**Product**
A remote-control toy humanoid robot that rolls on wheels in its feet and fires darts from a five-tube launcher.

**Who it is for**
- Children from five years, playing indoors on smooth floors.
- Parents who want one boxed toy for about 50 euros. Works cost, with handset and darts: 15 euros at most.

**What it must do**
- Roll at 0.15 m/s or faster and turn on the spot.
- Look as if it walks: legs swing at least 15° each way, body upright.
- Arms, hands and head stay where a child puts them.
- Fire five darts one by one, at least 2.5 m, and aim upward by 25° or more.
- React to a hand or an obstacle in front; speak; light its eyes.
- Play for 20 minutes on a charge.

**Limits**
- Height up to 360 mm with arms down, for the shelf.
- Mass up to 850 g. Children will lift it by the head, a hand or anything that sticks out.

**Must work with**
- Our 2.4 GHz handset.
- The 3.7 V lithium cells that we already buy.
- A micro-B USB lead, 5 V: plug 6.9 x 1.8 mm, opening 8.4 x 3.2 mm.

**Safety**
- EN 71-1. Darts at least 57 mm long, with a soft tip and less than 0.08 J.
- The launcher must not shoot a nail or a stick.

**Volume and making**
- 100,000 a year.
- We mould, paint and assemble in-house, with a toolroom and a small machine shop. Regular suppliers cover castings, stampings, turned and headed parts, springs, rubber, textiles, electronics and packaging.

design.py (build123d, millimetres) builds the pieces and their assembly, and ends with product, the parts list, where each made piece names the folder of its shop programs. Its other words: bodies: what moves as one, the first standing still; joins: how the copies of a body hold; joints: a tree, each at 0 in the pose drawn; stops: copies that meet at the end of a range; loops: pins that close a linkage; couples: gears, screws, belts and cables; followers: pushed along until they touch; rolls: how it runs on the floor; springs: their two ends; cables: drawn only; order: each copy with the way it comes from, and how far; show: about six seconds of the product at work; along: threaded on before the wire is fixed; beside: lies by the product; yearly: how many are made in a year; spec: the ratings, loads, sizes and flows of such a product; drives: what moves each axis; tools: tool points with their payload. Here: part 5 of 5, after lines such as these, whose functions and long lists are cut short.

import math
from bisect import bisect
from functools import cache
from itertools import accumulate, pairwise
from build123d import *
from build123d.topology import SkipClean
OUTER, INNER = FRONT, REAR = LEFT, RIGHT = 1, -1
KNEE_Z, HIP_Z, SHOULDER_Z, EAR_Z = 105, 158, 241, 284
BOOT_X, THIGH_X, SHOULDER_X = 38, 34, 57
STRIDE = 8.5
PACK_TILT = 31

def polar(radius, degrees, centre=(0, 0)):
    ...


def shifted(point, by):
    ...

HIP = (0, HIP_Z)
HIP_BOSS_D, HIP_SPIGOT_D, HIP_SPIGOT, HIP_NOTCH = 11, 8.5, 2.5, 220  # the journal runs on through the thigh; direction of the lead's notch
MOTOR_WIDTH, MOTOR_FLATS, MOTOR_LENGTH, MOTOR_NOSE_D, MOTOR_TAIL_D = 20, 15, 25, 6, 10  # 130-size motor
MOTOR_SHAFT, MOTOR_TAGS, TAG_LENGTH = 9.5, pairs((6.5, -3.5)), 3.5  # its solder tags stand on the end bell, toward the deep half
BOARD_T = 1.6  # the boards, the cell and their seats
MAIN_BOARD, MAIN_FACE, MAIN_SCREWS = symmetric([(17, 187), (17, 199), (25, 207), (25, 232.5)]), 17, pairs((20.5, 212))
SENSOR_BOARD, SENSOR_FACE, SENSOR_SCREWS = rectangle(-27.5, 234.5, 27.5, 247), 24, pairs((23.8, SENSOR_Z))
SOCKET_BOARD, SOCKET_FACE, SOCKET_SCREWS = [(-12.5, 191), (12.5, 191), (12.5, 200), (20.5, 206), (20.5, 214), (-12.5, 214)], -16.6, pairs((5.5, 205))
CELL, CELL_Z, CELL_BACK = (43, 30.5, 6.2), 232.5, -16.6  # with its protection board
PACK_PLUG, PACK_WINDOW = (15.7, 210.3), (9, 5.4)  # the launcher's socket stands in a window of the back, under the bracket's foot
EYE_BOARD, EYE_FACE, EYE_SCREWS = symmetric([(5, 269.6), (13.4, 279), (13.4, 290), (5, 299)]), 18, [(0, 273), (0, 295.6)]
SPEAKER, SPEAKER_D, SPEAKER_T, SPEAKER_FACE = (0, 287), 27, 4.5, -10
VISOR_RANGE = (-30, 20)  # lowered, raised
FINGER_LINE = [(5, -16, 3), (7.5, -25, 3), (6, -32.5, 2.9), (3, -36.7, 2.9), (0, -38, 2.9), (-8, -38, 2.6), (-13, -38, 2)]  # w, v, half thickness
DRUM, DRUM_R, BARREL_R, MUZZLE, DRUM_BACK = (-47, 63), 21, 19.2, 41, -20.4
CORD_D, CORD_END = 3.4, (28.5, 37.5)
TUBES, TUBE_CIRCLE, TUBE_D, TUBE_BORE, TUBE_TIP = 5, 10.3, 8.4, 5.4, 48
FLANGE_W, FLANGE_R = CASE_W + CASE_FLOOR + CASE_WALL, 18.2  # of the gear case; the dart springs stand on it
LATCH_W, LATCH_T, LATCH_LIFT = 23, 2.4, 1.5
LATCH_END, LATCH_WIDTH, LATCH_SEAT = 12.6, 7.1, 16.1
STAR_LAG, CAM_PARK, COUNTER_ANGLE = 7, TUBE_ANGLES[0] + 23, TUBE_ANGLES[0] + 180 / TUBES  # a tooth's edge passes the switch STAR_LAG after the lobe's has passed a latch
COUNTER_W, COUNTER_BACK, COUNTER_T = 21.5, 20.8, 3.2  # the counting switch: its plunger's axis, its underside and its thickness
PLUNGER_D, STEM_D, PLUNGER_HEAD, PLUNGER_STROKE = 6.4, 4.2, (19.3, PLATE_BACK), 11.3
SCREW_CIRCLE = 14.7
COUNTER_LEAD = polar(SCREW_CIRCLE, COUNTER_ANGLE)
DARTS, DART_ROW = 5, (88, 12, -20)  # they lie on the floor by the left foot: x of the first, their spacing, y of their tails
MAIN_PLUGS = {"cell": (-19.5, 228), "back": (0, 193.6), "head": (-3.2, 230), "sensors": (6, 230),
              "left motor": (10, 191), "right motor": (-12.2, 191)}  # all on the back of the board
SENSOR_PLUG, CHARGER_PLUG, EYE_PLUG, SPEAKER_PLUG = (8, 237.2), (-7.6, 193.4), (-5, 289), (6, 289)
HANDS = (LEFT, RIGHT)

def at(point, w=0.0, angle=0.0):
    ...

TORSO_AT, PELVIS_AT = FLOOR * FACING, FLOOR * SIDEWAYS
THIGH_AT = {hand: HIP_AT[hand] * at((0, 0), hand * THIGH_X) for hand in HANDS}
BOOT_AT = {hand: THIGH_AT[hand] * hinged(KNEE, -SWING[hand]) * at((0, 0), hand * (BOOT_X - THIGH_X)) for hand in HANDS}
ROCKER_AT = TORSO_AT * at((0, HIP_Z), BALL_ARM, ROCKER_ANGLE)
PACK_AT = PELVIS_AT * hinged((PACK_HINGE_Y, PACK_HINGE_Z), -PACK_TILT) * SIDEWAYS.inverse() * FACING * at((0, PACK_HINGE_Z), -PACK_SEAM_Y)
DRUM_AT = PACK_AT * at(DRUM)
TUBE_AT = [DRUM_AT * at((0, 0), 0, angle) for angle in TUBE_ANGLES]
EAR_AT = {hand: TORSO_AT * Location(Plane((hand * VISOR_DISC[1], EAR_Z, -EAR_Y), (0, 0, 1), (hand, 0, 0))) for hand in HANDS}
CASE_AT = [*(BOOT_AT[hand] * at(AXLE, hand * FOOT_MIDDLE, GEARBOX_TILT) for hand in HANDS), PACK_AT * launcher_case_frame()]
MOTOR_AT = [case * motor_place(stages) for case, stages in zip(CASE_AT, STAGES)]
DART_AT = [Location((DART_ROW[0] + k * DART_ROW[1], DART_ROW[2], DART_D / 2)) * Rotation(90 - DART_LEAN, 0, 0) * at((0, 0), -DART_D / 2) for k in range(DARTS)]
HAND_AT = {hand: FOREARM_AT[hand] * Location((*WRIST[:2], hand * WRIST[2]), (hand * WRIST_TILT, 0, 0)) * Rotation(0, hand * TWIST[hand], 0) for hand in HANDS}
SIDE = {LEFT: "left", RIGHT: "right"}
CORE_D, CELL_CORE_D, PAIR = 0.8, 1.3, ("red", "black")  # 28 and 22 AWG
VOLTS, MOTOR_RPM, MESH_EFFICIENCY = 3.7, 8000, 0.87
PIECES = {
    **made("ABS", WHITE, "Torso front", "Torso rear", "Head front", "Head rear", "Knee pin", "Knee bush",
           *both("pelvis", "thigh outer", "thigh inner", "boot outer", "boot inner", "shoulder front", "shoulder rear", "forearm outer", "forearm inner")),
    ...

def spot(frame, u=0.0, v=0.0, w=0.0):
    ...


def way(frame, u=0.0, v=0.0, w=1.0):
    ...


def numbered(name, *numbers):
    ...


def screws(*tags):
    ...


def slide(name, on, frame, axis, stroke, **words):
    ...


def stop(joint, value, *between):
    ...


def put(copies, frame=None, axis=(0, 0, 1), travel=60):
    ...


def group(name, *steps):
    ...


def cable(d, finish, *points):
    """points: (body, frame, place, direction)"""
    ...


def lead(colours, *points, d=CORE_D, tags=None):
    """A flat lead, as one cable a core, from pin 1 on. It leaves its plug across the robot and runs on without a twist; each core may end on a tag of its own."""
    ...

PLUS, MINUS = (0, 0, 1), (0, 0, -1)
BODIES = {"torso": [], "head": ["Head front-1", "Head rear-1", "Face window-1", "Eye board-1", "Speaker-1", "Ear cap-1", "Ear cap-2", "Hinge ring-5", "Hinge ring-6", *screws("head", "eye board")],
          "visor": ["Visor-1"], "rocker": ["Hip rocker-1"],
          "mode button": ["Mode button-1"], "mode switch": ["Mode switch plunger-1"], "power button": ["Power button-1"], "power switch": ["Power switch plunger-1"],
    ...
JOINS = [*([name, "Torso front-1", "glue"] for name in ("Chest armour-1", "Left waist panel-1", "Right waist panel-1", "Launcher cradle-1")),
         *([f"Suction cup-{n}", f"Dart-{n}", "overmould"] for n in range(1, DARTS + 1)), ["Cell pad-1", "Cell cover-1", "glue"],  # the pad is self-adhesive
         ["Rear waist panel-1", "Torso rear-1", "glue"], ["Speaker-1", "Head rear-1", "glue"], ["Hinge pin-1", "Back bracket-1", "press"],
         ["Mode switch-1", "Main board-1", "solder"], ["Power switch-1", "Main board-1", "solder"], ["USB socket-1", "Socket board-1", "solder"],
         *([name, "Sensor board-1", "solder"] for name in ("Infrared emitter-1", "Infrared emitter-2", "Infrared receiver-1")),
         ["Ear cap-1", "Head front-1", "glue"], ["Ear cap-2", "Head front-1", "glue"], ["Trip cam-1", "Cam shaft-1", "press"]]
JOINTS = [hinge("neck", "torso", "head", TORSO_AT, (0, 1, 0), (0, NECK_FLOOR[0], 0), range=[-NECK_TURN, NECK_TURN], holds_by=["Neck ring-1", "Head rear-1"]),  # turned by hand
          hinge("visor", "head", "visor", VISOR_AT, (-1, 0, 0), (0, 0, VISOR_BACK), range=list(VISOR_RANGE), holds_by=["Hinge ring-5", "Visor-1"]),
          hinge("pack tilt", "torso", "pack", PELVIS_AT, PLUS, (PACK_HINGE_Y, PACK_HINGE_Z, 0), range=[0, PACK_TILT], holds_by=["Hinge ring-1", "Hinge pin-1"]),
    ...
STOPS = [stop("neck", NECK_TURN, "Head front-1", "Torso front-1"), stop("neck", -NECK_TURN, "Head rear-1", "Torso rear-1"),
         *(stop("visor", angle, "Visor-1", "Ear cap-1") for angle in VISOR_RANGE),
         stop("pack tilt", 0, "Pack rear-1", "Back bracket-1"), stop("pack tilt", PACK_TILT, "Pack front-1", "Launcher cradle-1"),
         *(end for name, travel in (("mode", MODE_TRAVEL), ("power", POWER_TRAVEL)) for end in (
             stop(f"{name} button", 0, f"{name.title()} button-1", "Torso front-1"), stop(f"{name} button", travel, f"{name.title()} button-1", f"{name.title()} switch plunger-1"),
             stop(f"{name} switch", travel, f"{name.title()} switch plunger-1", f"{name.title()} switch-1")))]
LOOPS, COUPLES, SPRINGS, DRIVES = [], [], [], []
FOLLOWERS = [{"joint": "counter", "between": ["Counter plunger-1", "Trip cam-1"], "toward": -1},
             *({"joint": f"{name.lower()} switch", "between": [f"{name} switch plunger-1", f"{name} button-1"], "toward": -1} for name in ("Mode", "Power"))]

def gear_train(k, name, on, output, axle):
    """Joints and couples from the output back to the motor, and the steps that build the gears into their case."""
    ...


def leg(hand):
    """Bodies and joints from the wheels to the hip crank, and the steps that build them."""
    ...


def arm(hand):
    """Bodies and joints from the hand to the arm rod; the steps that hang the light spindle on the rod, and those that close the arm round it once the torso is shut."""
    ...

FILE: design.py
def launcher():
    """A latch and a plunger for each tube, and the steps that build the launcher into the pack."""
    tubes, case = range(1, TUBES + 1), CASE_AT[2]
    for n, place in zip(tubes, TUBE_AT):
        latch, plunger, middle = f"latch {n}", f"plunger {n}", LATCH_W + LATCH_T / 2
        BODIES.update({latch: [f"Latch-{n}"], plunger: [f"Plunger-{n}"]})
        JOINTS.extend([slide(latch, "pack", place * at((TUBE_CIRCLE, 0), middle), (1, 0, 0), LATCH_LIFT),
                       slide(plunger, "pack", place * at((TUBE_CIRCLE, 0), PLUNGER_HEAD[0]), MINUS, PLUNGER_STROKE)])
        FOLLOWERS.append({"joint": latch, "between": [f"Latch-{n}", "Trip cam-1"], "toward": -1})
        STOPS.extend([stop(latch, 0, f"Latch-{n}", "Latch plate-1"), stop(plunger, 0, f"Plunger-{n}", "Latch plate-1"), stop(plunger, PLUNGER_STROKE, f"Plunger-{n}", "Launcher case shallow-1")])
        SPRINGS.extend([{"copy": f"Dart spring-{n}", "from": ["pack", spot(place, TUBE_CIRCLE, 0, FLANGE_W)], "to": [plunger, spot(place, TUBE_CIRCLE, 0, PLUNGER_HEAD[0])]},
                        {"copy": f"Latch spring-{n}", "from": [latch, spot(place, LATCH_END, 0, middle)], "to": ["pack", spot(place, LATCH_SEAT, 0, middle)]}])
    latches = [step for n, place in zip(tubes, TUBE_AT) for step in (
        group(f"latch {n}", put(f"Latch-{n}"), put(f"Latch spring-{n}", place, (1, 0, 0), 6)), put(f"@latch {n}", DRUM_AT, PLUS, 15))]
    return [group("launcher gearbox", put("Launcher case shallow-1"), put(numbered("Launcher gear pin", 1, 2, 3), case, PLUS, 25), *gear_train(2, "launcher", "pack", "launcher", "Cam shaft-1"),
                  put("Launcher case deep-1", case, PLUS, 25), put(screws("gearbox launcher"), case, MINUS, 25)),
            group("launcher", put("Latch plate-1"), *(put(copies, DRUM_AT, MINUS, 35) for copies in (numbered("Plunger", *tubes), numbered("Dart spring", *tubes), "@launcher gearbox", screws("latch plate"))),
                  put(["Counter switch-1", "Counter plunger-1"], DRUM_AT, PLUS, 15), put("Trip cam-1", DRUM_AT, PLUS, 15), *latches, put("Tube block-1", DRUM_AT, PLUS, 35), put(screws("tube block"), DRUM_AT, MINUS, 35)),
            put("Pack rear-1"), put("@launcher", PACK_AT, PLUS, 60), put("Pack front-1", PACK_AT, PLUS, 70), put(screws("pack"), PACK_AT, MINUS, 35),
            *(put(f"Hinge ring-{n}", PACK_AT, (hand, 0, 0), 10) for n, hand in enumerate(2 * HANDS, 1)), put("Back bracket-1", TORSO_AT, (0, -0.3, 1), 50), put("Hinge pin-1", PACK_AT, (1, 0, 0), 70)]


def from_rear(copies, travel=50):
    return put(copies, TORSO_AT, MINUS, travel)


def from_front(copies, travel=50):
    return put(copies, TORSO_AT, PLUS, travel)


LEG_STEPS, ARM_STEPS = ({hand: limb(hand) for hand in HANDS} for limb in (leg, arm))
# The front half lies face down, so that pelvis and spindles rest in it. The leads of cell and socket board are plugged in while the back lies beside it,
# and the launcher's at the back, just before the bracket covers its socket.
ORDER = [
    *(group(f"{SIDE[hand]} side", *LEG_STEPS[hand], *ARM_STEPS[hand][0]) for hand in HANDS),
    group("legs", put("@left side"), put("Hip rocker-1", ROCKER_AT, (-1, 0, 0), 25),
          {"put": ["@right side"], "path": [[-1.3, 0, -0.15], [4 * value for value in way(ROCKER_AT, -1, 0, 0)], [-60, 0, 0]]},
          *(put(screws(f"pelvis {SIDE[hand]}"), PELVIS_AT, (0, 0, hand), 130) for hand in HANDS)),
    group("main board", put("Main board-1"), from_front(["Mode switch-1", "Mode switch plunger-1"], 10), from_front(["Power switch-1", "Power switch plunger-1"], 10)),
    group("sensor board", put("Sensor board-1"), from_front(["Infrared emitter-1", "Infrared emitter-2", "Infrared receiver-1"], 10)),
    group("socket board", put("Socket board-1"), from_rear("USB socket-1", 10)),
    group("back", put("Torso rear-1"), from_rear("Rear waist panel-1"), from_front("@socket board"), from_front(screws("socket board")), from_front("Cell-1"),
          group("cell cover", put("Cell cover-1"), from_rear("Cell pad-1", 10)), from_front("@cell cover"), from_front(screws("cell cover"))),
    group("face", put("Head front-1"), from_rear("Face window-1"), from_rear("Eye board-1"), from_rear(screws("eye board"))),
    group("back of head", put("Head rear-1"), from_front("Speaker-1")),
    group("pack", *launcher()),
    put("Torso front-1"), from_front(["Chest armour-1", "Left waist panel-1", "Right waist panel-1"]), from_rear(["Mode button-1", "Power button-1", "Sensor hood-1"]),
    from_rear("@sensor board"), from_rear(screws("sensor board")), from_rear("@main board"), from_rear(screws("main board")),
    from_rear("@legs", 110), from_rear("@back"), from_rear(screws("torso")), *ARM_STEPS[LEFT][1], *ARM_STEPS[RIGHT][1], put("Launcher cradle-1", TORSO_AT, (0, 1, 0), 20),
    put("Neck ring-1", TORSO_AT, (0, 1, 0), 20),
    from_front("@face"), from_rear("@back of head"), from_rear(screws("head")),
    put("Visor-1", TORSO_AT, (0, 1, 1), 60), *(put(name, EAR_AT[hand], PLUS, 12) for n, hand in enumerate(HANDS, 1) for name in (f"Hinge ring-{n + 4}", f"Ear cap-{n}")),
    from_rear("@pack", 70), from_rear(screws("bracket")),
    *(step for n in range(1, DARTS + 1) for step in (group(f"dart {n}", put(f"Dart-{n}"), put(f"Suction cup-{n}", DART_AT[n - 1], PLUS, 10)), put(f"@dart {n}", Location(), PLUS, 20)))]


def on_torso(*points):
    return [("torso", TORSO_AT, place, direction) for place, direction in points]


def on_pack(*points):
    return [("pack", PACK_AT, place, direction) for place, direction in points]


def from_plug(name):
    return "torso", TORSO_AT, (*MAIN_PLUGS[name], MAIN_FACE - BOARD_T), MINUS


def motor_tags(body, k):
    return [(body, MOTOR_AT[k], (u, -v, 1 - MOTOR_LENGTH - TAG_LENGTH), PLUS) for u, v in MOTOR_TAGS]


def motor_lead(hand):
    """Through the hollow hip journal, out of the notch in its root, round the knee pin and down the calf."""
    k, thigh, boot, side = HANDS.index(hand), THIGH_AT[hand], BOOT_AT[hand], SIDE[hand]
    outward_way = polar(1, HIP_NOTCH)
    in_thigh = [((0, HIP_Z - 0.8, hand * (4.4 - THIGH_X)), (0, 0, hand)), ((0, HIP_Z, -hand * 9), (0, 0, hand)), ((*polar(5, HIP_NOTCH, HIP), -hand * 3.5), (*outward_way, hand * 0.2)),
                ((-10.5, 143, -hand * 1), (-0.1, -1, hand * 0.1)), ((-10, 118, hand * 2), (0.2, -1, 0)), ((-6.3, 104.5, hand * 3), (0.25, -1, 0))]
    return lead(PAIR, from_plug(f"{side} motor"), *on_torso(((hand * 2.5, 181, 2), (-hand * 0.4, -1, -0.3)), ((hand * 0.5, 161, 0), (0, -1, 0))),
                *((f"{side} thigh", thigh, *point) for point in in_thigh),
                (f"{side} boot", boot, (3, 88, 0), (1, -0.8, 0)), (f"{side} boot", boot, (17.5, 76, hand * 2), (0.1, -1, 0)), tags=motor_tags(f"{side} boot", k))


def into_pack(u):
    """From the socket on the back, across the bracket's hollow and up into the pack's tongue."""
    return [*on_torso(((PACK_PLUG[0] + u, PACK_PLUG[1], SOCKET_FACE), MINUS), ((PACK_PLUG[0] + u, PACK_PLUG[1], -24), MINUS), ((10 + u, 214, -33), (-1, 0.5, -0.2)), ((u, 221, -27), (0, 1, 0.3))),
            *on_pack(((u, -0.5, 3), (0, 1, -0.7)), ((u, 4.5, -3), (0.5 * u, 1, -1)))]

# Supply: one lithium polymer cell, 3.7 V, 600 mAh, 10 C, whose protection opens at 4 A; the socket board charges it from USB, 5 V, at 0.3 A.
# VBAT, 3.7 V, 2.7 A at most: 22 AWG lead, JST XH plug (3 A), 3 A resettable fuse, and a MOSFET that the power switch opens and shuts. That is the stop: it cuts all three motors.
# +3V0, 3 V, 0.06 A: a regulator on the main board, for controller, sound memory, radio and infrared receiver, which all work down to 2.7 V. The full load draws VBAT down to 3.2 V.
# Foot motors, 0.4 A running: a MOSFET bridge (3 A) and a shunt each. A comparator of the controller chops starts, reversals and stalls to 0.83 A (1.3 A for the bare motor); by the motor leads, whose PicoBlade plugs (1 A) pass the hips.
# Launcher motor: a half bridge, chopped likewise to 0.51 A, which shorts it when the counter switch opens. Counter switch: a controller input. Both go by the back lead, the socket board and the launcher lead.
# The controller stops a motor that has stood at its limit for a second; until then it takes 2 W, and warms by 0.3 K.
# Sum: 2 x 0.83 + 0.51 A for the motors, and 0.5 A for sound, lamps and logic.
# The handset is heard from all sides by a 2.4 GHz radio on the main board. Two infrared emitters and the receiver, for gestures and obstacles: controller pins, by the sensor lead, whose six-way plug has two grounds and fits no other socket.
# Eye lamps (a MOSFET) and speaker (a PAM8302): by the head lead through the neck.
# There are no other brakes, and no encoders or fans. The black cord outside carries no current; its ends are cemented in.
CABLES = [
    *motor_lead(LEFT), *motor_lead(RIGHT),
    *lead(PAIR, from_plug("cell"), *on_torso(((-14, 224, 1), (1, -0.8, -0.4)), ((-8, 212, -1), (0, -1, 0)), ((-11, 202.5, -6), (-0.8, -0.1, -1)), ((-16.5, 208.5, -11.5), (-0.2, 1, -0.2)),
                                             ((-17, CELL_Z - CELL[1] / 2, CELL_BACK + CELL[2] / 2), (0, 1, 0))), d=CELL_CORE_D),
    *lead((*PAIR, "blue", "green", "white"), from_plug("back"), *on_torso(((0, 200, 8.5), (0, 1, -0.1)), ((0, 214, 7.5), (0, 1, -0.1)), ((0, 219.5, 2.5), MINUS), ((-0.5, 213, -2.5), (-0.1, -1, 0)), ((-4.5, 198, -4), (-0.3, -1, -0.3)),
                                                                          ((*CHARGER_PLUG, SOCKET_FACE + BOARD_T), MINUS))),
    *lead(("white", "yellow", "green", *PAIR, "black"), from_plug("sensors"), *on_torso(((7, 233.6, 7.5), (0.2, 1, 0)), ((*SENSOR_PLUG, SENSOR_FACE - BOARD_T), PLUS))),
    *lead((*PAIR, "white", "yellow"), from_plug("head"), *on_torso(((-3, 245, 1), (0.3, 1, -0.1)), ((0, 266, 0), (0, 1, 0))),
          ("head", TORSO_AT, (-2, 282, 2), (-0.2, 1, 0.4)), ("head", TORSO_AT, (*EYE_PLUG, EYE_FACE - BOARD_T), PLUS)),
    *lead(PAIR, ("head", TORSO_AT, (*SPEAKER_PLUG, EYE_FACE - BOARD_T), MINUS), ("head", TORSO_AT, (5, SPEAKER[1], SPEAKER_FACE + SPEAKER_T), MINUS)),
    *lead(PAIR, *into_pack(CORE_D + 0.05), *on_pack(((8, 8.8, -6), (1, -0.05, 0)), ((18.5, 10.5, -5), (1, 0.4, 0)), ((23.5, 16.5, -5), (-0.1, 1, 0))), tags=motor_tags("pack", 2)),
    *lead(("white", "black"), *into_pack(-CORE_D - 0.05), *on_pack(((-8, 10, 1), (-1, 0.3, 0.4)), ((-21, 15, 4), (-1, 0.8, 0.1)), ((-25.4, 22, 4.5), (-0.4, 1, 0)), ((-31, 38, 4.5), (-0.4, 1, 0))),
          ("pack", DRUM_AT, (*polar(SCREW_CIRCLE + 1, COUNTER_ANGLE), 10), (-0.2, 0.3, 1)), ("pack", DRUM_AT, (*COUNTER_LEAD, COUNTER_BACK - 0.2), PLUS)),
    cable(CORD_D, "black rubber", *on_pack(((*DRUM, -21), MINUS), ((*DRUM, -26), MINUS), ((-35, 58, -34), (1, -0.3, 0.3)), ((-18, 59, -14), (0.8, 0.7, 0.9)), ((6, 66, -1), (1, 0, 0.1)), ((31, 54, 1), (0.8, -1, 0)),
                                           ((*shifted(CORD_END, (3, 2)), 0), (-3, -2, 0)), ((*shifted(CORD_END, (-3, -2)), 0), (-3, -2, 0))))]

product = {
    "name": "Remote-control toy humanoid robot", "yearly": 100000, "pieces": PIECES, "bodies": BODIES, "joins": JOINS, "joints": JOINTS, "stops": STOPS, "loops": LOOPS,
    "couples": COUPLES, "followers": FOLLOWERS, "springs": SPRINGS, "drives": DRIVES, "cables": CABLES, "order": ORDER,
    "rolls": {"along": [0, -1, 0], "wheels": [[f"{SIDE[hand]} {name}", *numbered("Tyre", first + 2 * k, first + 2 * k + 1)] for k, hand in enumerate(HANDS) for name, first in (("wheels", 1), ("toe wheels", 5))]},
    "beside": [f"{name}-{n}" for name in ("Dart", "Suction cup") for n in range(1, DARTS + 1)],
    "tools": [{"on": "Tube block-1", "at": spot(DRUM_AT, 0, 0, TUBE_TIP), "payload_kg": 0.01},  # five darts; the hands carry nothing
              *({"on": f"{SIDE[hand].title()} hand-1", "at": spot(HAND_AT[hand], 0, FINGER_LINE[-1][1]), "payload_kg": 0} for hand in HANDS)],
    "show": [{"move": {"left hip": 2 * STRIDE, "roll": 35}, "seconds": 0.7}, {"move": {"left hip": 0, "roll": 70}, "seconds": 0.7},
             {"move": {"left lift": 30, "right lift": 20, "left shoulder": -35, "right shoulder": -55, "left elbow": 40, "right elbow": 30, "left wrist": 60, "right wrist": -60}, "seconds": 1},
             {"move": {"pack tilt": PACK_TILT, "visor": VISOR_RANGE[0], "neck": 15}, "seconds": 0.8}, {"light": True, "seconds": 0.3},
             {"move": {"launcher": 360}, "seconds": 2, "steady": True}, {"move": {"neck": 0, "roll": 220}, "seconds": 0.9}],
    "spec": {"grams": 700, "size": [None, None, 320], "volts": VOLTS}}
